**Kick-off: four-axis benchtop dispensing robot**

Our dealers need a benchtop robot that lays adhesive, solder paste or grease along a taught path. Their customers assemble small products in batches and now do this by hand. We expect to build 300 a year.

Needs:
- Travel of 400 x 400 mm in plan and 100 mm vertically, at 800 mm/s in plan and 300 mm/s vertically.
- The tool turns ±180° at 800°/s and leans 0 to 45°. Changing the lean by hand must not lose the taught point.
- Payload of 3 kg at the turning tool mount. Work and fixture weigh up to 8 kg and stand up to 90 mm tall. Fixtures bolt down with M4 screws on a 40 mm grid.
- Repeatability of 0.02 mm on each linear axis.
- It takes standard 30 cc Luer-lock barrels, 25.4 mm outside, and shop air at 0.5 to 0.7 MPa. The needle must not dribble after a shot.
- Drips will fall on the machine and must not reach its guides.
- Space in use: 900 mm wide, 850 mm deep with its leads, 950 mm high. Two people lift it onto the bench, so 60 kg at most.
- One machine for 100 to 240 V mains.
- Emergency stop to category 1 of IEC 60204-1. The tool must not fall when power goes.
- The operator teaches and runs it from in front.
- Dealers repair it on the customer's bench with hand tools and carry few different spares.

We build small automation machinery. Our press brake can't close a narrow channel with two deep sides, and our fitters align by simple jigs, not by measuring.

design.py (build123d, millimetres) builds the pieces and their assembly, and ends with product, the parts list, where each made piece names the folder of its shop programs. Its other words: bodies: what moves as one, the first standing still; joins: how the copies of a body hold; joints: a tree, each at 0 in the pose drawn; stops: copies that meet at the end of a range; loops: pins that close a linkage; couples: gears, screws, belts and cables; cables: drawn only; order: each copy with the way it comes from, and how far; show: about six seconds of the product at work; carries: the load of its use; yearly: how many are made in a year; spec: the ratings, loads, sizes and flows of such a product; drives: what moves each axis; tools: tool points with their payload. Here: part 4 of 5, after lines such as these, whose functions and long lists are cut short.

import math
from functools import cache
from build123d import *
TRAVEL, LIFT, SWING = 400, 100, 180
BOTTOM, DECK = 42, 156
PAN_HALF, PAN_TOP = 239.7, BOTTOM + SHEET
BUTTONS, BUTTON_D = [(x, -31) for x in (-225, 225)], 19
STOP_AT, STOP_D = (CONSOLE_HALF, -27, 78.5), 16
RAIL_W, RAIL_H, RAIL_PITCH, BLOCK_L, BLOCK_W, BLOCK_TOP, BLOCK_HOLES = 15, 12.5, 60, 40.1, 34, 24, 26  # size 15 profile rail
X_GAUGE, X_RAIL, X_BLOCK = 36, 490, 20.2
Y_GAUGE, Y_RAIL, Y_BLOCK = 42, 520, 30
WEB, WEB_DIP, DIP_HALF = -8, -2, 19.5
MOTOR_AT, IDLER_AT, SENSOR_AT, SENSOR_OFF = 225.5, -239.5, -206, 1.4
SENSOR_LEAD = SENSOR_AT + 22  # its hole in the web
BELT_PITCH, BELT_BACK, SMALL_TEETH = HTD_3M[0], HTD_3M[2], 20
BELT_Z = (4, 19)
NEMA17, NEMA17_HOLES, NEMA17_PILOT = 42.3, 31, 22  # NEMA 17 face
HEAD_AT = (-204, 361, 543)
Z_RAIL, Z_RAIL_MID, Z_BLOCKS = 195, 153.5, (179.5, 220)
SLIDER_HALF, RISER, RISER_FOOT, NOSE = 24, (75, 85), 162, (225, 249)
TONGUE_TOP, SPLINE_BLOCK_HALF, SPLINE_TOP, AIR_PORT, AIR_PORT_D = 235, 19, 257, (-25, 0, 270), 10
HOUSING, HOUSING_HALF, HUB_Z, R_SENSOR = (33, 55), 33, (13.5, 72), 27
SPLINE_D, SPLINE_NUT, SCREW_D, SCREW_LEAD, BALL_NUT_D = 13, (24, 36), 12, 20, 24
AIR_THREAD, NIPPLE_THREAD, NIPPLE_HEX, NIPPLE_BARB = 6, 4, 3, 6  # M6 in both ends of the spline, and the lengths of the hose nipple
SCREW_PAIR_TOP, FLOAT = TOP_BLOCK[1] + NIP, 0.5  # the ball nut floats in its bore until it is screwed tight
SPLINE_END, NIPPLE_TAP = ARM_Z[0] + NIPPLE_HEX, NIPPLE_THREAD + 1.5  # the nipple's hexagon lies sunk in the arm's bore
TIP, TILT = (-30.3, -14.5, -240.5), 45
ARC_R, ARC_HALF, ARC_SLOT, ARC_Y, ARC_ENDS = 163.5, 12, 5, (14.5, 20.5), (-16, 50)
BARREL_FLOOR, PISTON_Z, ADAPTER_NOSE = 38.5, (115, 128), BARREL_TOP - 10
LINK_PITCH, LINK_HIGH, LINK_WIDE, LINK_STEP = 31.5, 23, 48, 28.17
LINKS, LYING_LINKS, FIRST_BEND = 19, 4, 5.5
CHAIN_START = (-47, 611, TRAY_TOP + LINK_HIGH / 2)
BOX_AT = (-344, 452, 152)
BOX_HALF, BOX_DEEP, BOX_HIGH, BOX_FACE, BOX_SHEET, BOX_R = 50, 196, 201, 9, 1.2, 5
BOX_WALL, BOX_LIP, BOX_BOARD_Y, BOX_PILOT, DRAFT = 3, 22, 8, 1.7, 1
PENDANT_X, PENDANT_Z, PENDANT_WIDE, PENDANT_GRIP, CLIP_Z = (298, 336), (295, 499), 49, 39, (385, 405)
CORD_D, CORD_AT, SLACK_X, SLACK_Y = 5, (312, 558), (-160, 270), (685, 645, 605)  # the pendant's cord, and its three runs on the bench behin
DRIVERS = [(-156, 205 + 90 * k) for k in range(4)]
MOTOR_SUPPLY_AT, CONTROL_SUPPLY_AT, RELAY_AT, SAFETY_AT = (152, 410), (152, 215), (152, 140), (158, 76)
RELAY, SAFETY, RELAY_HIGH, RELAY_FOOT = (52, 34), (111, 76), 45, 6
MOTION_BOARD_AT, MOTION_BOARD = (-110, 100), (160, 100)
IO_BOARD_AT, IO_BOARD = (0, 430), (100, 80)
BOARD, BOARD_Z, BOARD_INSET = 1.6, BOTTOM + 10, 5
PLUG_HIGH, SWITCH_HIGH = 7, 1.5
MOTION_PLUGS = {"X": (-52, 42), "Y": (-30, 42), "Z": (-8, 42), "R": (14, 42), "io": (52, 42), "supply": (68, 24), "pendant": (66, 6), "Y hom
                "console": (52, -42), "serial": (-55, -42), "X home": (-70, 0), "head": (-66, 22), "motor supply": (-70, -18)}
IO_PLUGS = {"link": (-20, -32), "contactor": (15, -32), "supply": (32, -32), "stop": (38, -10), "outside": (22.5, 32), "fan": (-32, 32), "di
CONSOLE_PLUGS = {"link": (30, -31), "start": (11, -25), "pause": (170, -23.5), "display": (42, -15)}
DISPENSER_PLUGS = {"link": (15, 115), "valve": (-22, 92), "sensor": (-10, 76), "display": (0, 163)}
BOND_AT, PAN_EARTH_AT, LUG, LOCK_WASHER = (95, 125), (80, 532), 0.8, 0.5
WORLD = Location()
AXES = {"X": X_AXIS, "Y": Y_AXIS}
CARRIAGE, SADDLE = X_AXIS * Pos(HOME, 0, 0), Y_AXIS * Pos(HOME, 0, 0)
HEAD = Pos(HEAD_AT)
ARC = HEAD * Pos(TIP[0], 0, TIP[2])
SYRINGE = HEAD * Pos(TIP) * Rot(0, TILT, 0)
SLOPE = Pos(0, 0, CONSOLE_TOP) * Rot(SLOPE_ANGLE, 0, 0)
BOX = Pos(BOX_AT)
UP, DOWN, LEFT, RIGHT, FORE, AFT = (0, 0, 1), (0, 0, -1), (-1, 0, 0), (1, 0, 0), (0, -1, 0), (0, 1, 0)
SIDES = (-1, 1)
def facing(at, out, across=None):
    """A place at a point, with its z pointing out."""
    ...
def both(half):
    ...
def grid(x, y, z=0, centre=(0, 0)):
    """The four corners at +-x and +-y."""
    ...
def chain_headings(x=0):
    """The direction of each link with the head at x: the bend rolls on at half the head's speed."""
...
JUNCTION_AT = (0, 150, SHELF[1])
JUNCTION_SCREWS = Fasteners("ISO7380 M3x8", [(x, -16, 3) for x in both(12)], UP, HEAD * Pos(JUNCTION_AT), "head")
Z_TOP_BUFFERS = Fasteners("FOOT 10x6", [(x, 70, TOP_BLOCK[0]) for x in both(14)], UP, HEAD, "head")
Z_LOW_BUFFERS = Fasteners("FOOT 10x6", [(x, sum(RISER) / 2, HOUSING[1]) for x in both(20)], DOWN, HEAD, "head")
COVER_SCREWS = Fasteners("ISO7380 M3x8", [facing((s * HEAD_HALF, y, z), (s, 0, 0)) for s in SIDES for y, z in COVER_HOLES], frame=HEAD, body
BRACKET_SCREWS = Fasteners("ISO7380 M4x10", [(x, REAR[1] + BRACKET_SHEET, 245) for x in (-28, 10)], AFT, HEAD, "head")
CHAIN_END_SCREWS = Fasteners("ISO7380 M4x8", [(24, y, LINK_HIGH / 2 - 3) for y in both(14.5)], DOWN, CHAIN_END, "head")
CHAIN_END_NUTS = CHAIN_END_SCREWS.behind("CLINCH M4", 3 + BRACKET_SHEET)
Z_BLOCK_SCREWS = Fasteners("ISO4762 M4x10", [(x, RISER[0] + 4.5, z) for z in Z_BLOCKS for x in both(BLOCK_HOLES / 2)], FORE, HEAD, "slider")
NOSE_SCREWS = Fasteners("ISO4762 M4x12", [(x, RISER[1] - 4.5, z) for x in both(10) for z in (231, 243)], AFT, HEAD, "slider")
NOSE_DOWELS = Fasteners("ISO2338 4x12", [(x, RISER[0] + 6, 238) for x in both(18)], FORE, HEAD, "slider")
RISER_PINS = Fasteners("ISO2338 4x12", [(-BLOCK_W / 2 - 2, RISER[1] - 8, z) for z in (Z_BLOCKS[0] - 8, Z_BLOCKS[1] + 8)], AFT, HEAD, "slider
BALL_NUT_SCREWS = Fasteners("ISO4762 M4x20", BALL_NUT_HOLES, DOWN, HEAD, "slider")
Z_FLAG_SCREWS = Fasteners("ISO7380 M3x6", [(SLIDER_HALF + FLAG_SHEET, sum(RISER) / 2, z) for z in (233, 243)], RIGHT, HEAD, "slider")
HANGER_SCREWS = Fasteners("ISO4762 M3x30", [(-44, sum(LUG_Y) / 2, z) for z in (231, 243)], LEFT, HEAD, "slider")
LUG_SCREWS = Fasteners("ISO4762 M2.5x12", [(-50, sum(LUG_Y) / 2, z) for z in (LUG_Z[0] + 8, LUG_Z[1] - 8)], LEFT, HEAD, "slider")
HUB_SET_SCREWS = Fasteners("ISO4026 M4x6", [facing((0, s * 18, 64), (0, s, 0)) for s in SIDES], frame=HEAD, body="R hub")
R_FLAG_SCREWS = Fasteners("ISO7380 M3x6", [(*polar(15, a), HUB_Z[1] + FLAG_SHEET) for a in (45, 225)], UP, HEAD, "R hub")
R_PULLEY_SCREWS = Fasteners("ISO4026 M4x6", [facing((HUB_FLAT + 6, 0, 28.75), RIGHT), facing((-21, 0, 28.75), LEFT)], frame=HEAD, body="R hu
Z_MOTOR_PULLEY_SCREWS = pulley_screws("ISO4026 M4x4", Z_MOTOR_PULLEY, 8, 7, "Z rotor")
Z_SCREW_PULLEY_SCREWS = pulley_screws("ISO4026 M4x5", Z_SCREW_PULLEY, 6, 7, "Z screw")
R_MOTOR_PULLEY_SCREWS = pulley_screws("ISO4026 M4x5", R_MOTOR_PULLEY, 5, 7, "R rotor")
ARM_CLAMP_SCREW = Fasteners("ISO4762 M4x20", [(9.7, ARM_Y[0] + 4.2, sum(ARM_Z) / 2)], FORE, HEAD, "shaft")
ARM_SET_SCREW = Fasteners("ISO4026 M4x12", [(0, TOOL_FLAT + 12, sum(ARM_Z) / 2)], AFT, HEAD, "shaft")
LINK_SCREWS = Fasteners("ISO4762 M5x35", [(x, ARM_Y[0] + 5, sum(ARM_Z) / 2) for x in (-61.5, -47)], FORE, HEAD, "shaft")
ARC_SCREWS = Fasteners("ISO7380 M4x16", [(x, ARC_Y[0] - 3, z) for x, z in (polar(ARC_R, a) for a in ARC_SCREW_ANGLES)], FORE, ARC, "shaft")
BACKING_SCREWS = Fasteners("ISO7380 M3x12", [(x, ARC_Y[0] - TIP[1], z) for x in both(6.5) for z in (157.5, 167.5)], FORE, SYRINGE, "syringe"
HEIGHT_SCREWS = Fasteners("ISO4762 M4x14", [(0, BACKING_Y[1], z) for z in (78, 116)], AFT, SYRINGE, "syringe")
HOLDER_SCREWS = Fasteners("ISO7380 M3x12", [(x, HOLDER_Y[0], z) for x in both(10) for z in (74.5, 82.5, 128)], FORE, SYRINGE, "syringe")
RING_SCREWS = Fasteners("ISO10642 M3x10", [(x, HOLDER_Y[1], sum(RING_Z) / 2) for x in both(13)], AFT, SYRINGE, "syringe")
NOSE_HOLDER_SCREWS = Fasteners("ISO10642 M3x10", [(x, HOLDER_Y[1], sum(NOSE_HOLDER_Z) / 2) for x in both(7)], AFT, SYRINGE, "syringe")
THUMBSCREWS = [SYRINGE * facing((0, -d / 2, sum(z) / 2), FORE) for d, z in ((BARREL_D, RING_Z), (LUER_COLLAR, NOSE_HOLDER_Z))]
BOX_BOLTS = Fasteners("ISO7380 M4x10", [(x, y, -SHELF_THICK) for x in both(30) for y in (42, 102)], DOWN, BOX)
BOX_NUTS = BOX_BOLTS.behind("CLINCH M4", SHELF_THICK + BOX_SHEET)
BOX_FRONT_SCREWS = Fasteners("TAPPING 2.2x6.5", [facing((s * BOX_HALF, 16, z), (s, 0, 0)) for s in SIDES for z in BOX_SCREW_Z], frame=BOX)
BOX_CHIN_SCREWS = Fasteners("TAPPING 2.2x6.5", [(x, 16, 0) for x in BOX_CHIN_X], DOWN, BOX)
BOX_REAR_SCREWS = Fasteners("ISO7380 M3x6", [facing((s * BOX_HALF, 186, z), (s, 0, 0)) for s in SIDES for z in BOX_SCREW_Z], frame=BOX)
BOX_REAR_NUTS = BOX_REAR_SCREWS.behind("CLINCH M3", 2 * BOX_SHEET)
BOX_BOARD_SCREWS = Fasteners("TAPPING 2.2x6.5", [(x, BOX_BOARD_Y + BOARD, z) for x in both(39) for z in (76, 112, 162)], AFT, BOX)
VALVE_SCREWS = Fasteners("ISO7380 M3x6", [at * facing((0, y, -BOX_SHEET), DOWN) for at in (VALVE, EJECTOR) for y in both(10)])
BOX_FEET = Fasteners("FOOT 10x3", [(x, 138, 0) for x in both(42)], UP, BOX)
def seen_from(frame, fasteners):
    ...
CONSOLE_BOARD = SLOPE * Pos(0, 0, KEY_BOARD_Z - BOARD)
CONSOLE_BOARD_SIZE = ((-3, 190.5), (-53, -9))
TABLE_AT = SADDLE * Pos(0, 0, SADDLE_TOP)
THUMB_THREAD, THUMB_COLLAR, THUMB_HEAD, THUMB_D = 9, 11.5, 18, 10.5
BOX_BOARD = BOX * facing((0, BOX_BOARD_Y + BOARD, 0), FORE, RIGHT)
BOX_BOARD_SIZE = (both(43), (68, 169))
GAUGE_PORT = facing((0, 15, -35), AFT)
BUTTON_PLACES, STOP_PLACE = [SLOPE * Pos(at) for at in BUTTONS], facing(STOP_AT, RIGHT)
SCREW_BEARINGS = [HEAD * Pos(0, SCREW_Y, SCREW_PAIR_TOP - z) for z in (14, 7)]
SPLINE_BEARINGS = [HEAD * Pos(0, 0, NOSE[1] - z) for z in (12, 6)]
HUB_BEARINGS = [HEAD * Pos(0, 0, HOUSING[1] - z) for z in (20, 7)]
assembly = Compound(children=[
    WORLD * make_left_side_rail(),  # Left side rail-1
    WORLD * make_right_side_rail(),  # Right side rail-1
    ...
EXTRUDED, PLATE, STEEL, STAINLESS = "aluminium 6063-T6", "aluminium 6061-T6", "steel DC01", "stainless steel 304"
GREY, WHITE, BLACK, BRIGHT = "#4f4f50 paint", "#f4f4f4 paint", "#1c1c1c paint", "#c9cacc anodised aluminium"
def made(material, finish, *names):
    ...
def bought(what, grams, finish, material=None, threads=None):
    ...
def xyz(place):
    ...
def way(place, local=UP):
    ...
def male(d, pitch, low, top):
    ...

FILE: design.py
def female(d, depth, places=(WORLD,), pitch=None):
    """Threads that run from each place along its z."""
    return [{"male": False, "d": d, "pitch": pitch or PITCH[d], "from": xyz(p), "to": xyz(p * Pos(0, 0, depth))} for p in places]


def pulley_threads(hub):
    return female(4, 8, [facing((0, 0, hub / 2), out) for out in (RIGHT, AFT)])


BLOCK_THREADS = female(4, -6, [Pos(0, y, BLOCK_TOP) for y in both(BLOCK_HOLES / 2)])
AIR_UNIT_THREADS = female(3, 6.5, [Pos(0, y) for y in both(10)])
GUIDES = {axis: f"linear guide EGH15SA, {length} mm rail with 2 blocks" for axis, length in (("X", X_RAIL), ("Y", Y_RAIL), ("Z", Z_RAIL))}
# The motors are plain steppers, microstepped and run open loop from the home sensors
AXIS_MOTOR = "stepper motor NEMA 23, 56 long, 48 V 4 A 1.2 N m"
BRAKE_MOTOR = "stepper motor NEMA 23, 56 long, 48 V 4 A 1.2 N m, with 24 V power-off brake"
SMALL_MOTOR = "stepper motor NEMA 17, 48 long, 48 V 2 A 0.59 N m"
AIR_ELBOW = "rotary elbow on ball bearings, M6, 4 mm push-in, 10 bar"
BALL_SCREW, BALL_SPLINE, DRAG_CHAIN = "ball screw 12 x 20 with flanged nut, ends machined", "hollow ball spline 13 with nut, ends machined", "drag chain 18 x 38 R60, ends with tie combs"
NEEDLE, ADAPTER, PRESSURE_REGULATOR = "dispensing needle 20 G with Luer hub", "barrel adapter 30 cc with O-ring", "precision air regulator 0 to 7 bar, panel mount"

PIECES = {
    **made(EXTRUDED, GREY, "Left side rail", "Right side rail", "Y bed", "Beam", "Left column", "Right column", "Controller bracket"),
    **made(EXTRUDED, "#e4e5e7 anodised aluminium", "X cover"),
    **made(STEEL, GREY, "Rear panel", "Deck", "Column cover", "Chain tray", "Controller chassis", "Controller cover", "Controller side", "Pendant clip"),
    **made(STEEL, WHITE, "Front cover", "Console"),
    **made("aluminium 5052-H32", WHITE, "Head cover", "Head side", "Head lid"),
    **made(STEEL, BLACK, "Chain bracket"),
    **made(STEEL, "#3f4650 paint", "Cup stand"),
    **made("galvanised steel DX51D", "zinc steel", "Bottom pan"),
    **made(STAINLESS, "stainless steel", "Y cover", "Z flag", "R flag", "Screw keeper", "Spline keeper"),
    **made("aluminium 3003-H14", "aluminium", "Purge cup"),
    **made("aluminium 5052-H32", "aluminium", "Front frame"),
    **made("alloy steel 42CrMo4", "blackened steel", "Idler pin"),
    **made(PLATE, GREY, "Column cap"),
    **made(PLATE, "#8d7d6d anodised aluminium", "Table"),
    **made(PLATE, "#2a2a2a anodised aluminium", "Cover support", "Port box"),
    **made(PLATE, BRIGHT, "Tension slide", "Belt clamp", "Belt clamp cap", "Carriage", "Saddle", "Cover post", "Back plate", "Head floor", "Head shelf",
           "Head rear plate", "Z motor plate", "Z top block", "Z low block", "Z riser", "Z nose", "Spline block", "Z hanger", "Z lug", "R housing", "R motor plate", "R hub", "R spacer",
           "Tool arm", "Drop link", "Arc", "Arc clamp", "Backing plate", "Holder block", "Holder plate", "Ring holder", "Nose holder"),
    **made("brass C360", "brass", "Thumbscrew"),
    **made("ABS", "#5a5a5b plastic", "Controller front"),
    **made("PET", "#3a3c40 plastic", "Keypad overlay"),
    **made("PET", "#141414 plastic", "Controller bezel"),
    **made("silicone", "#b4b6b8 rubber", "Console keys"),
    **made("silicone", "#38383a rubber", "Controller keys"),
    **made("FR4", "green plastic", "Console board", "Motion board", "IO board", "Dispenser board"),

    "Foot": bought("machine foot 58 x 42 with M10 stud", 75, "black plastic", threads=male(10, 1.5, BOTTOM, 58)),
    "Console display": bought("TFT display module 2.6 in, SPI, 3.3 V 0.3 W", 18, "#bcd8ee plastic"),
    "Controller display": bought("TFT display module 2.4 in, SPI, 3.3 V 0.3 W", 20, "#8f9cf0 plastic"),
    "Push button": bought("push button 19 mm, 1 NO, 24 V 2 A", 22, "stainless steel", threads=male(BUTTON_D, 1, -18, 0)),
    "Push button nut": bought("panel nut M19x1", 3, "chrome", threads=female(BUTTON_D, 3, pitch=1)),
    "Emergency stop": bought("emergency stop button 16 mm, 2 NC, 24 V 3 A", 20, "#d0201a plastic", threads=male(STOP_D, 1, -12, 0)),
    "Emergency stop nut": bought("panel nut M16x1", 2, "chrome", threads=female(STOP_D, 3, pitch=1)),
    "Serial socket": bought("D-sub 9 socket", 7, "zinc steel"),
    "IO socket": bought("D-sub 25 socket", 14, "zinc steel"),
    "Mains inlet": bought("IEC C14 inlet 250 V with two-pole switch and slow 4 A fuse", 40, "black plastic"),
    "Fan": bought("fan 60 x 15, 24 V 2 W", 38, "black plastic"),
    "Earth lug": bought("ring terminal M4", 0.6, "zinc steel"),
    "Toothed washer": bought("toothed lock washer DIN 6798 A 4.3", 0.15, "zinc steel"),
    "Toothed washer M5": bought("toothed lock washer DIN 6798 A 5.3", 0.25, "zinc steel"),
    "Grommet": bought("rectangular rubber grommet 18 x 17.5 x 8", 0.7, "black rubber", "rubber"),
    "Lower grommet": bought("rubber grommet edging for 2 mm sheet, 130 long", 0.9, "black rubber", "rubber"),
    "Upper grommet": bought("rubber grommet edging for 2 mm sheet, 215 long", 1.5, "black rubber", "rubber"),
    "Air union": bought("push-in bulkhead union 4 mm, M12x1, 10 bar", 14, "chrome", threads=male(12, 1, -12, 0)),
    "Link socket": bought("M12 panel socket, 5 poles, 4 A", 14, "chrome", threads=male(12, 1, -12, 0)),
    "Panel nut": bought("panel nut M12x1", 1.5, "chrome", threads=female(12, 3, pitch=1)),
    "Motor driver": bought("stepper driver 48 V, 7 A peak, microstepping, with ready output", 280, "black paint"),
    "Motor supply": bought("enclosed power supply with PFC, 100-240 V to 48 V 7.3 A 350 W", 760, "aluminium", threads=female(4, 6, [Pos(at) for at in MOTOR_SUPPLY_HOLES])),
    "Control supply": bought("enclosed power supply 100-240 V to 24 V 2.2 A 50 W", 230, "aluminium", threads=female(3, 6, [Pos(at) for at in CONTROL_SUPPLY_HOLES])),
    "Contactor": bought("power relay, 2 NO 25 A at 60 V DC, 1 NC mirror contact, 24 V coil 2 W", 160, "black plastic"),
    "Safety relay": bought("safety relay, two channels, edge-triggered reset, instant and 0.2 s delayed contacts 5 A, 24 V 3 W", 300, "#e8c520 plastic"),
    "Junction block": bought("plug-in junction block, 36 poles, 6 A", 25, "green plastic"),
    "Home sensor": bought("slotted photo sensor 24 V NPN", 3, "black plastic"),
    "X rail": bought(GUIDES["X"], 610, "steel"),
    "Y rail": bought(GUIDES["Y"], 650, "steel"),
    "Z rail": bought(GUIDES["Z"], 245, "steel"),
    **{f"{axis} block": bought(GUIDES[axis], 90, "steel", threads=BLOCK_THREADS) for axis in GUIDES},
    "Axis motor": bought(AXIS_MOTOR, 560, "black paint"),
    "Axis rotor": bought(AXIS_MOTOR, 240, "steel"),
    "Z motor": bought(BRAKE_MOTOR, 900, "black paint"),
    "Z rotor": bought(BRAKE_MOTOR, 240, "steel"),
    "R motor": bought(SMALL_MOTOR, 290, "black paint", threads=female(3, -4.5, [Pos(at) for at in grid(NEMA17_HOLES / 2, NEMA17_HOLES / 2)])),
    "R rotor": bought(SMALL_MOTOR, 100, "steel"),
    "Axis pulley": bought("timing pulley HTD 3M, 20 teeth, 15 wide, one flange, bore 8", 14, "aluminium", threads=pulley_threads(8)),
    "Idler": bought("idler pulley HTD 3M, 20 teeth, 15 wide, with two bearing seats of 11", 9, "aluminium"),
    "Z motor pulley": bought("timing pulley HTD 3M, 20 teeth, 9 wide, one flange, bore 8", 10, "aluminium", threads=pulley_threads(7)),
    "Z screw pulley": bought("timing pulley HTD 3M, 20 teeth, 9 wide, bore 6", 11, "aluminium", threads=pulley_threads(7)),
    "R motor pulley": bought("timing pulley 2GT, 18 teeth, 9 wide, bore 5", 7, "aluminium", threads=pulley_threads(7)),
    "R hub pulley": bought("timing pulley 2GT, 90 teeth, 9 wide, no flanges, bore 30", 72, "aluminium", threads=female(4, -6.5, seen_from(HEAD, R_PULLEY_SCREWS))),
    "Axis belt": bought("timing belt HTD 990-3M-15", 32, "black rubber", "rubber"),
    "Z belt": bought("timing belt HTD 270-3M-9", 5, "black rubber", "rubber"),
    "R belt": bought("timing belt 222-2GT-9", 2.7, "black rubber", "rubber"),
    **{f"{job} bearing {ring}": {"bought": f"BEARING {number}"} for job, number in (("Idler", 685), ("Tail", 688), ("Spline", 6900)) for ring in ("inner", "outer")},
    **{f"Screw bearing {ring}": bought("angular-contact ball bearing 708, 8 x 22 x 7, of a matched pair", grams, "steel") for ring, grams in (("inner", 4), ("outer", 8))},
    "Hub bearing inner": bought("ball bearing 6806-2RS, 30 x 42 x 7", 10, "steel"),
    "Hub bearing outer": bought("ball bearing 6806-2RS, 30 x 42 x 7", 16, "steel"),
    "Idler spacer": bought("bearing spacer 5.1 x 6.8 x 8", 1, "steel"),
    "E-clip": {"bought": "DIN6799 4"},
    "Ball screw": bought(BALL_SCREW, 150, "steel", threads=male(8, 1, SCREW_PAIR_TOP, SCREW_PAIR_TOP + 6.5)),
    "Ball nut": bought(BALL_SCREW, 130, "steel"),
    "Screw lock nut": bought("bearing lock nut M8x1", 6, "blackened steel", threads=female(8, 6, pitch=1)),
    "Spline shaft": bought(BALL_SPLINE, 230, "steel", threads=male(10, 1, NOSE[1], SPLINE_TOP) + female(AIR_THREAD, -7, [Pos(0, 0, SPLINE_TOP)]) + female(AIR_THREAD, NIPPLE_TAP, [Pos(0, 0, SPLINE_END)])),
    "Spline nut": bought(BALL_SPLINE, 70, "steel"),
    "Spline lock nut": bought("bearing lock nut M10x1", 7, "blackened steel", threads=female(10, 6, pitch=1)),
    "Air elbow stem": bought(AIR_ELBOW, 5, "chrome", threads=male(AIR_THREAD, PITCH[AIR_THREAD], SPLINE_TOP - 5, SPLINE_TOP)),
    "Air elbow": bought(AIR_ELBOW, 4, "white plastic"),
    "Hose nipple": bought("barbed nipple M6 with gasket, for 4 x 2.5 hose, 10 bar", 2, "chrome", threads=male(AIR_THREAD, PITCH[AIR_THREAD], 0, NIPPLE_THREAD)),
    "Wiper": bought("dust wiper 13 x 20 x 4", 0.6, "black rubber", "rubber NBR"),
    "Chain link": bought(DRAG_CHAIN, 10, "#232323 plastic", "PA6"),
    "Chain fixed end": bought(DRAG_CHAIN, 9, "#232323 plastic", "PA6"),
    "Chain moving end": bought(DRAG_CHAIN, 9, "#232323 plastic", "PA6"),
    "Barrel": bought("syringe barrel 30 cc with Luer lock, 7 bar", 13, "clear", "PP"),
    "Piston": bought("wiper piston 30 cc", 1.5, "white plastic", "LDPE"),
    "Barrel adapter": bought(ADAPTER, 14, "#d8d8d8 plastic", "acetal (POM)"),
    "Adapter O-ring": bought(ADAPTER, 0.2, "black rubber", "rubber NBR"),
    "Needle hub": bought(NEEDLE, 0.3, "#c8203c plastic", "PP"),
    "Needle": bought(NEEDLE, 0.05, "stainless steel", STAINLESS),
    "Air coupler": bought("self-closing quick coupler, M12x1, 10 bar", 24, "chrome", threads=male(12, 1, -14, 0)),
    "Regulator": bought(PRESSURE_REGULATOR, 110, "aluminium", threads=male(20, 1, -BOX_WALL, 4) + female(5, -6, [GAUGE_PORT])),
    "Regulator nut": bought("panel nut M20x1", 3, "chrome", threads=female(20, 3.5, pitch=1)),
    "Regulator knob": bought(PRESSURE_REGULATOR, 10, "#a9aaac plastic"),
    "Pressure sensor": bought("pressure sensor 0 to 10 bar, M5, 3.3 V", 12, "stainless steel", threads=male(5, PITCH[5], -5, 0)),
    "Suck-back throttle": bought("needle valve, panel mount M12x1, 4 mm push-in ports, 10 bar", 22, "chrome", threads=male(12, 1, -BOX_SHEET, 8)),
    "Air branch": bought("plug-in Y connector 4 mm, 10 bar", 4, "black plastic"),
    "Dispense valve": bought("3/2 solenoid valve, normally shut, 24 V 2 W, 7 bar, 4 mm push-in ports", 55, "black plastic", threads=AIR_UNIT_THREADS),
    "Vacuum ejector": bought("vacuum ejector with silencer, 7 bar, 4 mm push-in ports", 35, "aluminium", threads=AIR_UNIT_THREADS),
    "Magnet": bought("ferrite bar magnet 56 x 8 x 5", 11, "#8e8e90 paint"),
    "Teach pendant": bought("teach pendant with display and 32 keys, 24 V 2 W", 450, "#9a9b9d plastic"),

    **{s.name: {"bought": s.size} for s in Fasteners.sets},
    **{s.name: {"bought": s.size, "finish": "stainless steel"} for s in (COVER_SCREWS, LUG_SCREWS, ARM_CLAMP_SCREW, LINK_SCREWS, ARC_SCREWS, HOLDER_SCREWS, TABLE_SCREWS)},
    FRONT_TOP_SCREWS.name: {"bought": FRONT_TOP_SCREWS.size, "finish": WHITE},
    IO_SOCKET_SCREWS.name: bought("D-sub jack screw, M3 x 5, tapped 4-40 UNC", 0.8, "zinc steel", threads=male(IO_SOCKET_SCREWS.d, PITCH[IO_SOCKET_SCREWS.d], -IO_SOCKET_SCREWS.length, 0)),
}
PIECES["Thumbscrew"]["threads"] = male(4, PITCH[4], 0, THUMB_THREAD)
for holder, screw in zip(("Ring holder", "Nose holder"), THUMBSCREWS):
    PIECES[holder]["threads"] = female(4, 6, [SYRINGE.inverse() * screw])


def one(*names):
    return [f"{name}-1" for name in names]


def several(name, *numbers):
    return [f"{name}-{n}" for n in numbers]


def rings(job, number):
    return [f"{job} bearing {ring}-{number}" for ring in ("inner", "outer")]


MOVING_LINKS = range(LYING_LINKS + 1, LINKS + 1)
BODIES = {
    "frame": [],
    "head": several("X block", 1, 2, 3, 4) + several("Home sensor", 3, 4, 5) + several("Screw bearing outer", 1, 2) + several("Hub bearing outer", 1, 2) + one(
        "Carriage", "Belt clamp", "Belt clamp cap", "Back plate", "Head cover", "Head side", "Head lid", "Head floor", "Head shelf", "Head rear plate", "Grommet", "Junction block", "Chain bracket", "Chain moving end",
        "Z rail", "Z motor plate", "Z motor", "Z belt", "Z top block", "Screw keeper", "Z low block", "Tail bearing outer", "Wiper", "R housing", "R spacer", "R motor plate", "R motor", "R belt"),
    "table": several("Y block", 1, 2, 3, 4) + one("Saddle", "Table") + ["Belt clamp-2", "Belt clamp cap-2"],
    "slider": several("Z block", 1, 2) + several("Spline bearing outer", 1, 2) + one("Z riser", "Z nose", "Spline block", "Spline keeper", "Air elbow", "Z flag", "Z hanger", "Z lug", "Ball nut"),
    "shaft": several("Spline bearing inner", 1, 2) + one("Spline shaft", "Spline lock nut", "Air elbow stem", "Hose nipple", "Tool arm", "Drop link", "Arc clamp"),
    "syringe": several("Thumbscrew", 1, 2) + one("Arc", "Backing plate", "Holder block", "Holder plate", "Ring holder", "Nose holder", "Barrel", "Barrel adapter", "Adapter O-ring", "Needle hub", "Needle"),
    "piston": one("Piston"),
    "R hub": several("Hub bearing inner", 1, 2) + one("R hub", "Spline nut", "R flag", "R hub pulley"),
    "R rotor": one("R rotor", "R motor pulley"),
    "Z screw": several("Screw bearing inner", 1, 2) + one("Ball screw", "Screw lock nut", "Z screw pulley", "Tail bearing inner"),
    "Z rotor": one("Z rotor", "Z motor pulley"),
    **{f"{axis} rotor": [f"Axis rotor-{n}", f"Axis pulley-{n}"] for n, axis in enumerate(AXES, 1)},
    **{f"{axis} idler": [f"Idler-{n}", *several("Idler bearing outer", 2 * n - 1, 2 * n)] for n, axis in enumerate(AXES, 1)},
    **{f"link {n}": [f"Chain link-{n}"] for n in MOVING_LINKS},
}
for fasteners in Fasteners.sets:
    if fasteners.body != "frame":
        BODIES[fasteners.body] += fasteners.copies


def joined(copies, to, how):
    return [[copy, to, how] for copy in copies]


JOINS = [
    *[[dowel, ("Left side rail-1", "Y bed-1", "Right side rail-1")[k // 2], "press"] for dowels in (FRONT_DOWELS, REAR_DOWELS) for k, dowel in enumerate(dowels.copies)],
    *joined(Z_RAIL_PINS.copies + HOUSING_DOWELS.copies + TOP_BLOCK_DOWELS.copies, "Back plate-1", "press"), *joined(NOSE_DOWELS.copies + RISER_PINS.copies, "Z riser-1", "press"),
    *joined(DRIVER_NUTS.copies + RELAY_NUTS.copies + BOARD_STANDOFFS.copies + PAN_STUD.copies, "Bottom pan-1", "press"),
    *joined(CONSOLE_NUTS.copies + KEY_STANDOFFS.copies, "Console-1", "press"),
    *joined(EARTH_STUDS.copies, "Rear panel-1", "press"),
    *joined(ANCHOR_NUTS.copies, "Chain tray-1", "press"),
    *joined(CHAIN_END_NUTS.copies, "Chain bracket-1", "press"),
    *joined(BOX_NUTS.copies + BOX_REAR_NUTS.copies, "Controller chassis-1", "press"),
    *joined(TABLE_DOWELS.copies, "Saddle-1", "press"), *joined(BEAM_DOWELS.copies, "Beam-1", "press"), *joined(HEAD_DOWELS.copies, "Carriage-1", "press"),
    *[[f"Idler pin-{n}", f"Tension slide-{n}", "press"] for n in (1, 2)],
    *[[f"Idler bearing outer-{n}", f"Idler-{(n + 1) // 2}", "press"] for n in (1, 2, 3, 4)],
    *joined(several("Screw bearing inner", 1, 2) + one("Tail bearing inner"), "Ball screw-1", "press"),
    *joined(several("Spline bearing inner", 1, 2), "Spline shaft-1", "press"), *joined(several("Hub bearing inner", 1, 2), "R hub-1", "press"),
    ["Wiper-1", "Head floor-1", "press"], ["Grommet-1", "Head rear plate-1", "press"], *joined(one("Lower grommet", "Upper grommet"), "Chain tray-1", "press"),
    ["Tool arm-1", "Spline shaft-1", "clamp"],
    *joined(one("Head side", "Head lid"), "Head cover-1", "weld"), ["Controller side-1", "Controller cover-1", "weld"],
    ["Needle hub-1", "Barrel-1", "press"],  # the Luer taper; the lock's thread draws it on
    ["Adapter O-ring-1", "Barrel-1", "press"],  # squeezed 17%; the adapter's hooks carry the pressure
    ["Regulator knob-1", "Regulator-1", "press"],  # it sits on the splined spindle, and turns with it
    *[[f"Air branch-{n}", f"Air union-{n + 1}", "press"] for n in (1, 2)],  # the union's collet grips the stem
    ["Keypad overlay-1", "Console-1", "glue"], ["Controller bezel-1", "Controller front-1", "glue"],
    *joined(X_BUFFERS.copies[:2], "Left column-1", "glue"), *joined(X_BUFFERS.copies[2:], "Right column-1", "glue"),
    *joined(Y_FRONT_BUFFERS.copies, "Cover support-1", "glue"), *joined(Y_REAR_BUFFERS.copies, "Cover support-2", "glue"),
    *joined(Z_TOP_BUFFERS.copies, "Z top block-1", "glue"), *joined(Z_LOW_BUFFERS.copies, "R housing-1", "glue"),
    *joined(BOX_FEET.copies, "Controller chassis-1", "glue"),
    *joined(several("Magnet", 1, 2), "Cup stand-1", "glue"), *joined(several("Magnet", 1, 2), "Deck-1", "magnet"),
    ["Purge cup-1", "Cup stand-1", "rests"], ["Teach pendant-1", "Pendant clip-1", "rests"],
]


def joint(name, kind, on, moves, place, axis=UP, **words):
    return {"name": name, "type": kind, "on": on, "moves": moves, "at": xyz(place), "axis": way(place, axis), **words}


def chain_bends(x=0):
    headings = chain_headings(x)
    return {n: headings[n - 1] - headings[n - 2] for n in MOVING_LINKS}


PISTON_RANGE = [PISTON_Z[1] - ADAPTER_NOSE, PISTON_Z[0] - BARREL_FLOOR]
JOINTS = [
    joint("X", "slide", "frame", "head", CARRIAGE, RIGHT, range=[0, TRAVEL]),
    joint("Y", "slide", "frame", "table", SADDLE, RIGHT, range=[0, TRAVEL]),
    joint("Z", "slide", "head", "slider", HEAD * Pos(0, RISER[1], sum(Z_BLOCKS) / 2), DOWN, range=[0, LIFT]),
    joint("R", "hinge", "slider", "shaft", SPLINE_BEARINGS[1], range=[-SWING, SWING]),  # the air elbow swivels, so homing may go either way round
    # With the syringe nearer than 30 degrees to the upright the arc's tail can reach the columns: R then turns fully only from X 100 to 300, and is homed there
    joint("tilt", "hinge", "shaft", "syringe", ARC * Pos(0, sum(ARC_Y) / 2), AFT, range=[-TILT, 0], holds_by=one("Arc clamp", "Arc")),
    joint("piston", "slide", "syringe", "piston", SYRINGE * Pos(0, 0, PISTON_Z[0]), DOWN, range=PISTON_RANGE, holds_by="load"),
    *[joint(f"{a} rotor", "hinge", "frame", f"{a} rotor", AXES[a] * Pos(MOTOR_AT, 0, WEB)) for a in AXES],
    *[joint(f"{a} idler", "hinge", "frame", f"{a} idler", AXES[a] * Pos(IDLER_AT, 0, sum(BELT_Z) / 2)) for a in AXES],
    joint("Z screw", "hinge", "head", "Z screw", SCREW_BEARINGS[1]),
    joint("Z rotor", "hinge", "head", "Z rotor", Z_MOTOR),
    joint("R hub", "hinge", "head", "R hub", HUB_BEARINGS[1]),
    joint("R rotor", "hinge", "head", "R rotor", R_MOTOR, DOWN),
    *[joint(f"chain {n}", "hinge", f"link {n - 1}" if n - 1 in MOVING_LINKS else "frame", f"link {n}", CHAIN[n - 1], FORE,
            range=[round(-bend - (2 if n - 1 in MOVING_LINKS else 0), 2), round(30 - bend, 2)], limp=True) for n, bend in chain_bends().items()],
]
TURN = SMALL_TEETH * BELT_PITCH  # mm of belt for one turn of a small pulley
COUPLES = [
    *[{"follows": f"{a} rotor", "drive": a, "ratio": 360 / TURN, "between": [f"Axis pulley-{n}", f"Belt clamp cap-{n}"], "belt": f"Axis belt-{n}"} for n, a in enumerate(AXES, 1)],
    *[{"follows": f"{a} idler", "drive": f"{a} rotor", "between": [f"Idler-{n}", f"Axis pulley-{n}"], "belt": f"Axis belt-{n}"} for n, a in enumerate(AXES, 1)],
    {"follows": "Z screw", "drive": "Z", "ratio": 360 / SCREW_LEAD, "between": one("Ball screw", "Ball nut"), "unit": True},
    {"follows": "Z rotor", "drive": "Z screw", "between": one("Z motor pulley", "Z screw pulley"), "belt": "Z belt-1"},
    {"follows": "R hub", "drive": "R", "ratio": 1, "between": one("Spline nut", "Spline shaft")},
    {"follows": "R rotor", "drive": "R hub", "between": one("R motor pulley", "R hub pulley"), "belt": "R belt-1"},
]


def put(copies, out, travel, **words):
    return [{"put": one(copies) if isinstance(copies, str) else copies, "from": list(out), "travel": travel, **words}]


def fit(*sets, **words):
    """Fasteners go in along their own axes: one step for each way that a set points."""
    steps = []
    for s in sets:
        ways = [way(p, DOWN if s.kind in ("STUD", "STANDOFF", "FOOT") else UP) for p in s.places]
        for out in dict.fromkeys(map(tuple, ways)):
            steps += put([copy for copy, w in zip(s.copies, ways) if tuple(w) == out], out, (s.length or 10) + 2, **words)
    return steps


def first(*copies):
    return [{"put": list(copies)}]


def laid(copy, how):
    return [{"put": [copy], "in_place": how}]


def group(name, steps, out, travel):
    """Built aside, then put in as one."""
    return [{"group": name, "steps": steps}] + put([f"@{name}"], out, travel)


def motor_with_pulley(motor, rotor, pulley, screws, out):
    return first(motor, rotor) + put([pulley], out, 30) + fit(screws)


def belt_drive(a, n):
    """Motor, tensioner, home sensor and belt of the X or the Y axis."""
    out, back = way(AXES[a]), way(AXES[a], DOWN)
    belt = (first(f"Idler-{n}") + put(rings("Idler", 2 * n - 1), back, 10) + put([f"Idler spacer-{n}"], out, 15) + put(rings("Idler", 2 * n), out, 10) + laid(f"Axis belt-{n}", "wound")
            + put([f"Belt clamp-{n}"], out, 30) + put([f"Belt clamp cap-{n}"], out, 30) + fit(CLAMP_SCREWS[a]))
    return (group(f"{a} motor", motor_with_pulley(f"Axis motor-{n}", f"Axis rotor-{n}", f"Axis pulley-{n}", LONG_PULLEY_SCREWS[a], out), back, 100) + fit(MOTOR_SCREWS[a])
            + group(f"{a} tensioner", first(f"Tension slide-{n}") + put([f"Idler pin-{n}"], out, 25), back, 100) + fit(SLIDE_SCREWS[a])
            + put([f"Home sensor-{n}"], out, 45) + fit(SENSOR_SCREWS[a]) + group(f"{a} belt", belt, out, 45) + put([f"E-clip-{n}"], way(AXES[a], LEFT), 10))


def guides(a, out, travel):
    return [step for n in (1, 2) for step in put([f"{a} rail-{n}", *several(f"{a} block", n, n + 2)], out, travel)]


def steer(copies, *path):
    return [{"put": copies, "path": [list(move) for move in path]}]


def dowelled(name, k):
    """A rail or the bed, with the dowels in both its ends."""
    return first(f"{name}-1") + put(FRONT_DOWELS.copies[2 * k:2 * k + 2], FORE, 14) + put(REAR_DOWELS.copies[2 * k:2 * k + 2], AFT, 14)


def belted(pulley, belt, out):
    """A short belt is hung round its flanged pulley, and slides on with it over the other pulley's open end."""
    return group(f"{pulley} with belt", first(f"{pulley}-1") + laid(f"{belt}-1", "wound"), out, 25)


REAR_PANEL_STEPS = (
    first("Rear panel-1") + fit(EARTH_STUDS) + put(several("Toothed washer", 1, 2), FORE, 15) + put(several("Earth lug", 1, 2), FORE, 15) + fit(EARTH_NUTS)
    + put(one("Mains inlet", "IO socket", "Air union", "Link socket") + ["Serial socket-2"], AFT, 35)
    + put(several("Panel nut", 1, 2) + one("Fan"), FORE, 15) + fit(INLET_SCREWS, IO_SOCKET_SCREWS, PENDANT_SOCKET_SCREWS, FAN_SCREWS, FAN_NUTS))
PAN_STEPS = (
    first("Bottom pan-1") + fit(DRIVER_NUTS, RELAY_NUTS, BOARD_STANDOFFS, PAN_STUD) + put(["Toothed washer-3"], UP, 15) + put(["Earth lug-3"], UP, 15) + fit(PAN_EARTH_NUT)
    + put(several("Motor driver", 1, 2, 3, 4) + one("Motor supply", "Control supply", "Contactor", "Safety relay", "Motion board", "IO board"), UP, 50)
    + fit(DRIVER_SCREWS, RELAY_SCREWS, BOARD_SCREWS, MOTOR_SUPPLY_SCREWS, CONTROL_SUPPLY_SCREWS))
KEYPAD_STEPS = first("Console board-1") + put(one("Console keys", "Console display"), way(SLOPE), 10)
CONSOLE_STEPS = (
    first("Console-1") + fit(KEY_STANDOFFS) + steer(CONSOLE_NUTS.copies[:2], (0, -5, 0), (20, 0, 0), (0, 20, 0)) + steer(CONSOLE_NUTS.copies[2:], (0, -5, 0), (-20, 0, 0), (0, 20, 0))
    + put("Keypad overlay", way(SLOPE), 10) + group("keypad", KEYPAD_STEPS, way(SLOPE, DOWN), 30) + fit(KEY_BOARD_SCREWS)
    + put(several("Push button", 1, 2), way(SLOPE), 35) + [step for n, s in enumerate(SIDES, 1) for step in steer([f"Push button nut-{n}"], [28 * v for v in way(SLOPE, DOWN)], (-10 * s, 0, 0), (0, 40, 0))]
    + put("Emergency stop", RIGHT, 35) + put("Emergency stop nut", LEFT, 32)
    + group("port", first("Port box-1") + put("Serial socket", LEFT, 30) + fit(PORT_SOCKET_SCREWS), RIGHT, 30) + fit(PORT_BOX_SCREWS)
    + put("Front cover", AFT, 30) + fit(CONSOLE_SCREWS))
BASE_STEPS = (
    dowelled("Y bed", 1) + put("Front frame", FORE, 30)
    + group("left rail", dowelled("Left side rail", 0), AFT, 30) + group("right rail", dowelled("Right side rail", 2), AFT, 30) + fit(FRONT_BOLTS)
    + group("rear panel", REAR_PANEL_STEPS, AFT, 40) + put(several("Toothed washer M5", *range(1, 9)), AFT, 10) + fit(REAR_BOLTS)
    + guides("Y", UP, 40) + fit(Y_RAIL_SCREWS, aside={block: [0, 20, 0] for block in several("Y block", 1, 2, 3, 4)}) + belt_drive("Y", 2) + fit(TENSION_SCREWS["Y"])
    + group("saddle", first("Saddle-1") + fit(TABLE_DOWELS), UP, 30) + fit(Y_BLOCK_SCREWS, CLAMP_BOLTS["Y"])
    + group("front support", first("Cover support-1") + fit(Y_FRONT_BUFFERS), UP, 45) + group("rear support", first("Cover support-2") + fit(Y_REAR_BUFFERS), UP, 45) + fit(SUPPORT_SCREWS)
    + group("pan", PAN_STEPS, DOWN, 90) + fit(PAN_SCREWS) + put(several("Foot", 1, 2, 3, 4), DOWN, 30)
    + group("console", CONSOLE_STEPS, FORE, 40) + fit(FRONT_COVER_SCREWS, FRONT_TOP_SCREWS)
    + put("Y cover", UP, 40) + fit(Y_COVER_SCREWS) + put("Table", UP, 20) + fit(TABLE_SCREWS))
BRIDGE_STEPS = (
    first("Beam-1") + fit(BEAM_DOWELS) + guides("X", LEFT, 510)
    + fit(X_RAIL_SCREWS, aside={f"X block-{n}": [50 if n < 3 else 70, 0, 0] for n in (1, 2, 3, 4)}) + belt_drive("X", 1)
    + group("carriage", first("Carriage-1") + fit(HEAD_DOWELS), LEFT, 110) + fit(X_BLOCK_SCREWS, CLAMP_BOLTS["X"])
    + put(several("Cover post", 1, 2, 3, 4), FORE, 40) + put("X cover", FORE, 20) + fit(STRIP_SCREWS)
    + group("left column", first("Left column-1") + put(X_BUFFERS.copies[:2], RIGHT, 10), LEFT, 30) + group("right column", first("Right column-1") + put(X_BUFFERS.copies[2:], LEFT, 10), RIGHT, 30)
    + fit(BEAM_BOLTS, TENSION_SCREWS["X"]) + group("tray", first("Chain tray-1") + fit(ANCHOR_NUTS) + put("Lower grommet", AFT, 10) + put("Upper grommet", UP, 10), AFT, 30) + fit(TRAY_SCREWS))
SLIDER_STEPS = (
    first("Z riser-1") + fit(NOSE_DOWELS, RISER_PINS) + put("Z nose", FORE, 20) + fit(NOSE_SCREWS) + put("Z flag", RIGHT, 10) + fit(Z_FLAG_SCREWS) + put("Z hanger", LEFT, 20) + fit(HANGER_SCREWS))
# The upper bearing is pressed onto the hub first, by its inner ring. The hub then goes into the lower one, whose inner ring stands on a sleeve through the housing's floor; the sleeve's bottom stops the hub
R_STEPS = (
    first("R housing-1") + put(rings("Hub", 1), UP, 25) + put("R spacer", UP, 25) + fit(Z_LOW_BUFFERS)
    + group("hub", first("R hub-1") + put(rings("Hub", 2), DOWN, 50), UP, 50) + fit(HUB_KEEPERS) + put("R hub pulley", DOWN, 30) + fit(R_PULLEY_SCREWS)
    + put(one("R motor", "R rotor"), UP, 80) + put("R motor plate", DOWN, 30) + fit(R_MOTOR_SCREWS)
    + belted("R motor pulley", "R belt", DOWN) + fit(R_MOTOR_PULLEY_SCREWS, R_PLATE_SCREWS)
    + put(one("Spline shaft", "Spline nut"), UP, 110) + fit(HUB_SET_SCREWS) + put(several("Home sensor", 4, 5), UP, 20) + fit(R_SENSOR_SCREWS) + put("R flag", UP, 210) + fit(R_FLAG_SCREWS))
Z_MOTOR_STEPS = motor_with_pulley("Z motor-1", "Z rotor-1", "Z motor pulley-1", Z_MOTOR_PULLEY_SCREWS, UP) + put("Z motor plate", UP, 35) + fit(Z_MOTOR_SCREWS)

# Rail, top block and R housing are set by pins. The ball nut is screwed tight with the slider at the top, the low block and the spline block with it at the bottom
HEAD_STEPS = (
    first("Back plate-1") + fit(Z_RAIL_PINS, HOUSING_DOWELS)
    + put(["Z rail-1", *several("Z block", 1, 2)], FORE, 30) + fit(Z_RAIL_SCREWS, aside={"Z block-1": [0, 0, -26], "Z block-2": [0, 0, -6.5]})
    + put(["Home sensor-3"], FORE, 20) + fit(Z_SENSOR_SCREWS)
    + group("head shelf", first("Head shelf-1") + put("Junction block", UP, 10) + fit(JUNCTION_SCREWS), AFT, 20) + fit(HEAD_SHELF_SCREWS)
    + group("slider", SLIDER_STEPS, FORE, 30) + fit(Z_BLOCK_SCREWS) + put(one("Ball screw", "Ball nut"), DOWN, 300)
    + group("top block", first("Z top block-1") + fit(Z_TOP_BUFFERS), UP, 50) + fit(TOP_BLOCK_DOWELS, TOP_BLOCK_SCREWS)
    + put(rings("Screw", 1), UP, 45) + put(rings("Screw", 2), UP, 45) + put("Screw keeper", UP, 30) + fit(SCREW_KEEPER_SCREWS) + put("Screw lock nut", UP, 30) + fit(BALL_NUT_SCREWS)
    + put(rings("Tail", 1), DOWN, 10) + steer(one("Z low block"), (0, 0, -12), (0, -100, 0)) + fit(LOW_BLOCK_SCREWS)
    + group("R drive", R_STEPS, FORE, 150) + fit(HOUSING_SCREWS)
    + put("Spline block", UP, 30) + put(rings("Spline", 1), UP, 25) + put(rings("Spline", 2), UP, 25) + put("Spline lock nut", UP, 15)
    + put("Spline keeper", UP, 15) + fit(SPLINE_BLOCK_SCREWS) + put(one("Air elbow stem", "Air elbow"), UP, 25)
    + group("Z motor", Z_MOTOR_STEPS, UP, 120) + belted("Z screw pulley", "Z belt", UP) + fit(Z_SCREW_PULLEY_SCREWS)
    + group("rear plate", first("Head rear plate-1") + put("Grommet", FORE, 15), AFT, 20) + fit(REAR_PLATE_SCREWS, Z_TENSION_SCREWS, MOTOR_PLATE_SCREWS)
    + group("chain bracket", first("Chain bracket-1") + fit(CHAIN_END_NUTS) + put("Chain moving end", UP, 30) + fit(CHAIN_END_SCREWS), AFT, 20) + fit(BRACKET_SCREWS)
    + group("head floor", first("Head floor-1") + put("Wiper", UP, 10), DOWN, 40) + fit(FLOOR_SCREWS))
SYRINGE_UP, SYRINGE_DOWN = way(SYRINGE), way(SYRINGE, DOWN)
BARREL_STEPS = (
    first("Barrel-1") + put("Piston", SYRINGE_UP, 50) + put(one("Needle hub", "Needle"), SYRINGE_DOWN, 15)
    + put(one("Barrel adapter", "Adapter O-ring"), SYRINGE_UP, 20, turn={"at": xyz(SYRINGE), "axis": SYRINGE_UP, "angle": 90}))
TOOL_STEPS = (
    first("Holder plate-1") + put(one("Ring holder", "Nose holder"), FORE, 20) + fit(RING_SCREWS, NOSE_HOLDER_SCREWS) + put("Holder block", AFT, 20) + fit(HOLDER_SCREWS)
    + put("Backing plate", AFT, 20) + fit(HEIGHT_SCREWS) + put("Arc", FORE, 60) + fit(BACKING_SCREWS)
    + put("Drop link", AFT, 20) + put("Arc clamp", FORE, 20) + fit(ARC_SCREWS) + put("Tool arm", FORE, 30) + fit(LINK_SCREWS))
CONTROLLER_FRONT_STEPS = (
    first("Controller front-1") + put("Controller bezel", FORE, 10)
    + group("dispenser board", first("Dispenser board-1") + put(one("Controller keys", "Controller display"), FORE, 10), AFT, 30) + fit(BOX_BOARD_SCREWS)
    + put("Air coupler", FORE, 20) + put(["Panel nut-6"], AFT, 20) + put("Regulator", AFT, 40) + put("Regulator nut", FORE, 20) + put("Regulator knob", FORE, 20) + put("Pressure sensor", UP, 10))
CONTROLLER_STEPS = (
    first("Controller chassis-1") + fit(BOX_NUTS, BOX_REAR_NUTS, BOX_FEET) + put(several("Air union", 2, 3) + ["Link socket-2"], AFT, 20) + put(several("Panel nut", 3, 4, 5), FORE, 15)
    + put(several("Air branch", 1, 2) + one("Suck-back throttle"), FORE, 25) + put(["Panel nut-7"], AFT, 25)
    + put(one("Dispense valve", "Vacuum ejector"), UP, 20) + fit(VALVE_SCREWS) + group("controller front", CONTROLLER_FRONT_STEPS, FORE, 60) + fit(BOX_CHIN_SCREWS)
    + group("controller cover", first("Controller cover-1") + put("Controller side", RIGHT, 10), UP, 210) + fit(BOX_FRONT_SCREWS, BOX_REAR_SCREWS))
ORDER = (
    BASE_STEPS + group("bridge", BRIDGE_STEPS, UP, 170) + fit(LAP_BOLTS)
    + put(["Column cover-1"], LEFT, 45) + put(["Column cover-2"], RIGHT, 45) + fit(COLUMN_COVER_SCREWS, SKIRT_SCREWS) + put(several("Column cap", 1, 2), UP, 10) + fit(CAP_SCREWS)
    + group("head", HEAD_STEPS, FORE, 200) + fit(HEAD_BOLTS)
    + group("head cover", first("Head cover-1") + put("Head side", RIGHT, 10) + put("Head lid", UP, 10), FORE, 250) + fit(COVER_SCREWS) + put("Z lug", LEFT, 15) + fit(LUG_SCREWS)
    + put("Chain fixed end", UP, 30) + fit(ANCHOR_SCREWS) + [step for n in range(1, LINKS + 1) for step in laid(f"Chain link-{n}", "opened")]
    + put("Hose nipple", DOWN, 10) + group("tool", TOOL_STEPS, DOWN, 30) + fit(ARM_SET_SCREW, ARM_CLAMP_SCREW) + group("barrel", BARREL_STEPS, SYRINGE_UP, 120) + put(several("Thumbscrew", 1, 2), FORE, 12)
    + put("Controller bracket", LEFT, 20) + fit(SHELF_SCREWS) + group("controller", CONTROLLER_STEPS, UP, 20) + fit(BOX_BOLTS)
    + put(several("Deck", 1, 2), AFT, 570) + put(several("Toothed washer", 4, 5, 6, 7), AFT, 10) + fit(DECK_SCREWS)
    + group("cup stand", first("Cup stand-1") + put(several("Magnet", 1, 2), DOWN, 10), UP, 20) + put("Purge cup", UP, 40)
    + put("Pendant clip", RIGHT, 20) + fit(CLIP_SCREWS) + put("Teach pendant", UP, 120))

FREE_HINGES = (11, LINKS - 1, LINKS)


def move(seconds, x, **joints):
    chain = {f"chain {n}": round(bend - chain_bends()[n], 2) for n, bend in chain_bends(x).items() if n not in FREE_HINGES}
    return {"move": {"X": x, **joints, **chain}, "seconds": seconds, "steady": True}


def bead(degrees, radius=80):
    """The axes that put the needle on a circle round the middle of the table, leaning outward."""
    shaft = (Rot(0, 0, degrees) * Pos(radius - TIP[0], -TIP[1])).position
    return {"x": round(shaft.X - HEAD_AT[0], 1), "Y": round(HEAD_AT[1] - TABLE_AT.position.Y - shaft.Y, 1), "R": degrees}


START, SHOT = bead(-SWING), 1  # 1 mm of the piston lays a 1 mm bead once round
SHOW = [move(0.4, START["x"] / 2, Y=START["Y"] / 2, R=-SWING / 2), move(0.4, **START), move(0.5, **START, Z=LIFT - 0.5),
        *[move(0.25, **bead(degrees), piston=round(SHOT * (degrees + SWING) / 360, 2)) for degrees in range(30 - SWING, SWING + 1, 30)],
        move(0.4, START["x"], Z=0), move(0.3, TRAVEL / 2, R=SWING * 2 / 3), move(0.3, 0.75 * TRAVEL, R=SWING / 3), move(0.3, TRAVEL, R=0),
        *[move(0.25, k * TRAVEL / 4, Y=k * START["Y"] / 4) for k in (3, 2, 1, 0)]]

RUBBER, GREY_LEAD, EARTH_LEAD, TUBE = "black rubber", "grey plastic", "#8fb320 plastic", "clear"


def lead(d, corners, body="frame", frame=WORLD):
    """Points and directions along straight runs, with a bend of three diameters' radius or more at each corner."""
    points = [(frame * Pos(corner)).position for corner in corners]
    runs = [b - a for a, b in zip(points, points[1:])]
    marks = [(points[0], runs[0])]
    for k, (before, after) in enumerate(zip(runs, runs[1:]), 1):
        room = min(before.length * (0.49 if k > 1 else 0.9), after.length * (0.49 if k < len(runs) - 1 else 0.9))
        reach = min(3.5 * d * math.tan(math.radians(before.get_angle(after)) / 2) + 2, room)
        marks += [(points[k] - before.normalized() * reach, before), (points[k] + after.normalized() * reach, after)]
    return [[body, [round(v, 1) for v in at], [round(v, 3) for v in run.normalized()]] for at, run in marks + [(points[-1], runs[-1])]]


def cable(d, finish, *corners, body="frame", frame=WORLD):
    return {"d": d, "finish": finish, "through": lead(d, corners, body, frame)}


def arch(d, finish, start, end, height, *between, **where):
    """A lead that rises from one terminal and comes down on another."""
    return cable(d, finish, start, (*start[:2], height), *[(*at, height) for at in between], (*end[:2], height), end, **where)


def up_the_column(lane):
    return [(-273, lane, 130), (-273, lane, 634)]


def to_the_head(d, start, lane, turn, chain_lane, window, *corners):
    """Up the left column, out of the back of the beam, through the chain and in at the head's rear plate."""
    y, z = CHAIN_START[1] + chain_lane, CHAIN_START[2]
    through = lead(d, [*start, *up_the_column(lane), (turn, lane, 634), (turn, y, 634), (turn, y, z), (CHAIN_START[0], y, z)])
    for n in MOVING_LINKS:
        through.append([f"link {n}", xyz(CHAIN[n - 1] * Pos(LINK_PITCH / 2, chain_lane, 0)), way(CHAIN[n - 1], RIGHT)])
    end = xyz(HEAD.inverse() * CHAIN_END * Pos(LINK_PITCH / 2, chain_lane, 0))
    return through + lead(d, [end, (window[0], end[1], window[1]), *corners], "head", HEAD)


def on_board(at, plug):
    return (at[0] + plug[0], at[1] + plug[1], BOARD_Z + BOARD + PLUG_HIGH)


def on_driver(k, x):
    return (DRIVERS[k][0] + x, DRIVERS[k][1] + 41, PAN_TOP + 26)


def sensor_lead(axis, depth):
    """From a home sensor down through the web."""
    return [xyz(AXES[axis] * Pos(x, SENSOR_OFF + 0.8, z)) for x, z in ((SENSOR_AT + 12, 0), (SENSOR_LEAD, 0), (SENSOR_LEAD, depth))]


def on_junction(x, y):
    return (x, JUNCTION_AT[1] + y, JUNCTION_AT[2] + 12)


MOTION = {name: on_board(MOTION_BOARD_AT, plug) for name, plug in MOTION_PLUGS.items()}
IO = {name: on_board(IO_BOARD_AT, plug) for name, plug in IO_PLUGS.items()}
KEYPAD = {name: xyz(CONSOLE_BOARD * Pos(*plug, -PLUG_HIGH)) for name, plug in CONSOLE_PLUGS.items()}
DISPENSER = {name: (x, BOX_BOARD_Y + BOARD + PLUG_HIGH, z) for name, (x, z) in DISPENSER_PLUGS.items()}
BUTTON_TAILS = [xyz(at * Pos(0, 0, -28)) for at in BUTTON_PLACES]
TERMINAL, CONTACT = PAN_TOP + 18, PAN_TOP + RELAY_HIGH
IN_HEAD, IN_BOX = {"body": "head", "frame": HEAD}, {"frame": BOX}

MAINS_LEADS = [
    cable(6, RUBBER, (185, 553, 112), (185, 510, 112), (185, 510, TERMINAL)),
    arch(6, RUBBER, (198, 510, TERMINAL), (180, 257, TERMINAL), 92),
    cable(2.5, EARTH_LEAD, (168, 553, 120), (168, 540, 120), (151, 540, 125), (151, 577.5, 125), (143, 578, 125)),
    cable(2.5, EARTH_LEAD, (108, 578, 125), (117, 577.5, 125), (117, 535, 125), (117, PAN_EARTH_AT[1], PAN_TOP + 2.5), xyz(EARTH_POINTS[2] * Pos(13, 0, 2)))]
SUPPLY_LEADS = [
    arch(5, RUBBER, (110, 510, TERMINAL), (165, 150, CONTACT), 112),
    *[arch(4, RUBBER, (156 - 6 * k, 132 + 6 * k, CONTACT), on_driver(k, -10), 102, (100, 170 + 8 * k), (75, 240 + 70 * k), (-75, 240 + 70 * k), (-95, DRIVERS[k][1] + 41)) for k in range(4)],
    arch(4, RUBBER, (120, 257, TERMINAL), MOTION["supply"], 88, (0, 200)),
    arch(4, RUBBER, (135, 257, TERMINAL), IO["supply"], 93, (80, 300))]
STOP_LEADS = [
    cable(5, RUBBER, (224, -27, 78.5), (200, -27, 78.5), (200, 10, 112), (200, 48, 112), (200, 48, CONTACT)),  # both contacts of the button, to the safety relay
    cable(5, RUBBER, (205, 104, CONTACT), (205, 104, 112), (222, 150, 100), (222, 285, 84), (70, 285, 84), (70, IO["stop"][1], 84), (*IO["stop"][:2], 84), IO["stop"]),
    arch(3, GREY_LEAD, (172, 104, CONTACT), (172, 130, CONTACT), 102),  # the mirror contact, in the reset loop
    cable(3, GREY_LEAD, (RELAY_AT[0] - RELAY[0] / 2, 140, 75), (100, 140, 75), (60, 160, 72), (60, 350, 74), (*IO["contactor"][:2], 76), IO["contactor"]),
    arch(3, GREY_LEAD, (132, 128, CONTACT), MOTION["motor supply"], 100)]
CONSOLE_LEADS = [
    cable(5, GREY_LEAD, KEYPAD["link"], (KEYPAD["link"][0], -8, 92), (KEYPAD["link"][0], 40, 88), (*MOTION["console"][:2], 86), MOTION["console"]),
    cable(4, GREY_LEAD, BUTTON_TAILS[0], (-225, -6, 86), (-200, -16, 84), (KEYPAD["start"][0] - 10, -12, 92), KEYPAD["start"]),
    cable(4, GREY_LEAD, BUTTON_TAILS[1], (220, -6, 90), (195, -12, 92), (KEYPAD["pause"][0], -12, 97), KEYPAD["pause"]),
    cable(4, GREY_LEAD, (-229.5, -24.75, 71.5), (-165, -24.75, 71.5), (-165, 10, 80), (*MOTION["serial"][:2], 82), MOTION["serial"])]
SIGNAL_LEADS = [
    *[arch(4, GREY_LEAD, MOTION[axis], on_driver(k, 14 + 7 * k), 84 + 3 * k, (DRIVERS[k][0] + 14 + 7 * k, 185)) for k, axis in enumerate("XYZR")],
    arch(6, GREY_LEAD, MOTION["io"], IO["link"], 92),
    cable(6, GREY_LEAD, IO["outside"], (*IO["outside"][:2], 86), (40, 490, 80), (40, 540, 72), (0, 552, 72), (0, 574, 78)),
    cable(4, GREY_LEAD, MOTION["pendant"], (*MOTION["pendant"][:2], 80), (84, 165, 80), (84, 545, 80), (110, 555, 78), (110, 574, 78)),
    cable(4, GREY_LEAD, IO["fan"], (*IO["fan"][:2], 85), (-85, 480, 90), (-85, 572, 90), (-110, 572, 90)),
    cable(4, GREY_LEAD, IO["dispenser"], (*IO["dispenser"][:2], 80), (-70, 470, 80), (-70, 540, 70), (-188, 545, 70), (-188, 571, 80)),
    cable(3, GREY_LEAD, *sensor_lead("Y", -45), (*MOTION["Y home"][:2], 95), MOTION["Y home"]),
    cable(3, GREY_LEAD, MOTION["X home"], (*MOTION["X home"][:2], 130), (-240, 170, 130), (-240, 542, 130), *up_the_column(542), (SENSOR_LEAD, 542, 634), *sensor_lead("X", -26.5)[::-1])]
MOTOR_LEADS = [
    cable(7, RUBBER, on_driver(0, -36), (*on_driver(0, -36)[:2], 130), (-232, 290, 130), (-232, 548, 130), *up_the_column(548), (-100, 548, 634), (100, 572.5, 612.5), (191, 572.5, 612.5)),
    cable(7, RUBBER, on_driver(1, -36), (*on_driver(1, -36)[:2], 116), (-110, 355, 116), (-80, 365, 97), (0, 400, 97), (0, 450, 88), (0, 489, 88)),
    {"d": 7, "finish": RUBBER, "through": to_the_head(7, [on_driver(2, -36), (*on_driver(2, -36)[:2], 130), (-224, 470, 130), (-224, 556, 130)], 556, -124, -12, (-33.5, 267), (-33.5, 156, 267), on_junction(-33.5, 6))},
    {"d": 6, "finish": RUBBER, "through": to_the_head(6, [on_driver(3, -36), (*on_driver(3, -36)[:2], 130), (-205, 563.5, 130)], 563.5, -134, -3.5, (-41.5, 267), (-41.5, 156, 267), on_junction(-41.5, 6))},
    {"d": 4, "finish": GREY_LEAD, "through": to_the_head(4, [MOTION["head"], (*MOTION["head"][:2], 140), (-185, 569.5, 140), (-240, 569.5, 130)], 569.5, -143, 4, (-35, 275), (-35, 143, 275), on_junction(-35, -7))}]
HEAD_LEADS = [
    cable(6, RUBBER, on_junction(33, 7), (33, 157, 190), (32, 157, 218), **IN_HEAD),
    cable(3, GREY_LEAD, on_junction(10, 7), (10, 157, 181), **IN_HEAD),
    cable(5, RUBBER, on_junction(39, -6), (39, 144, 178), (39, 90, 178), (41, 90, 75.5), (25, 60, 75.5), **IN_HEAD),
    cable(3, GREY_LEAD, on_junction(29, -9), (29, 141, 174), (29.5, 104.5, 180), (29, 107, 234), **IN_HEAD),
    *[cable(3, GREY_LEAD, on_junction(s * 23, -9), (s * 23, 141, 169), (s * 33, 122, 169), (s * 33, 101, 169), (s * 45, 100, 130), (s * 45, 100, 58), (s * R_SENSOR, 40, 57), (s * R_SENSOR, 12, 57), **IN_HEAD) for s in SIDES]]


def display_tail(board, plug, edge):
    """The flat cable of a display, round the edge of its board."""
    return cable(0.3, "#c8882a plastic", (plug[0], edge - 1, BOARD + 1), (plug[0], edge + 2.5, BOARD + 1), (plug[0], edge + 2.5, -1), (plug[0], plug[1] + 3, -1), frame=board)


def coiled_hose(turns, radius, centre, pitch):
    """Beside the spline's top; it stretches with the stroke."""
    return [["head" if k < 2 * turns else "slider", xyz(at), way(at, FORE)] for k in range(1, 4 * turns + 1) for at in [HEAD * Pos(centre) * Rot(0, 0, 90 * k) * Pos(-radius, 0, -pitch * k / 4)]]


CORD_SLACK = [CORD_AT, (CORD_AT[0], SLACK_Y[0]), *[(SLACK_X[0], y) for y in SLACK_Y[:2]], *[(SLACK_X[1], y) for y in SLACK_Y[1:]], (180, SLACK_Y[2])]
CONTROLLER_LEADS = [
    cable(5, RUBBER, (-188, 595, 80), (-188, 690, 80), (-200, 690, BOX_AT[2] + THROTTLE_Z), xyz(BOX_SOCKET * Pos(0, 0, 42)), xyz(BOX_SOCKET * Pos(0, 0, 12))),
    cable(4, GREY_LEAD, (REAR_PORT_X, 184, THROTTLE_Z), (REAR_PORT_X, 70, THROTTLE_Z), (DISPENSER["link"][0], 40, DISPENSER["link"][2]), DISPENSER["link"], **IN_BOX),
    cable(4, GREY_LEAD, DISPENSER["valve"], (DISPENSER["valve"][0], 60, DISPENSER["valve"][2]), (23, 110, 92), (23, 150, 92), (23, 150, BOX_SHEET + 50), **IN_BOX),
    cable(3, GREY_LEAD, (16, 35, 73), (DISPENSER["sensor"][0], 35, DISPENSER["sensor"][2]), DISPENSER["sensor"], **IN_BOX),
    cable(CORD_D, RUBBER, (*CORD_AT, PENDANT_Z[0]), *[(*at, CORD_D / 2) for at in CORD_SLACK], (110, 635, 78), (110, 590, 78)),  # long enough to teach from in front of the console
    display_tail(CONSOLE_BOARD, CONSOLE_PLUGS["display"], CONSOLE_BOARD_SIZE[1][1]), display_tail(BOX_BOARD, DISPENSER_PLUGS["display"], BOX_BOARD_SIZE[1][1])]
BRANCH_LOW, BRANCH_HIGH, PORT_HIGH = UNION_Z - 5, UNION_Z + 5, BOX_SHEET + 14
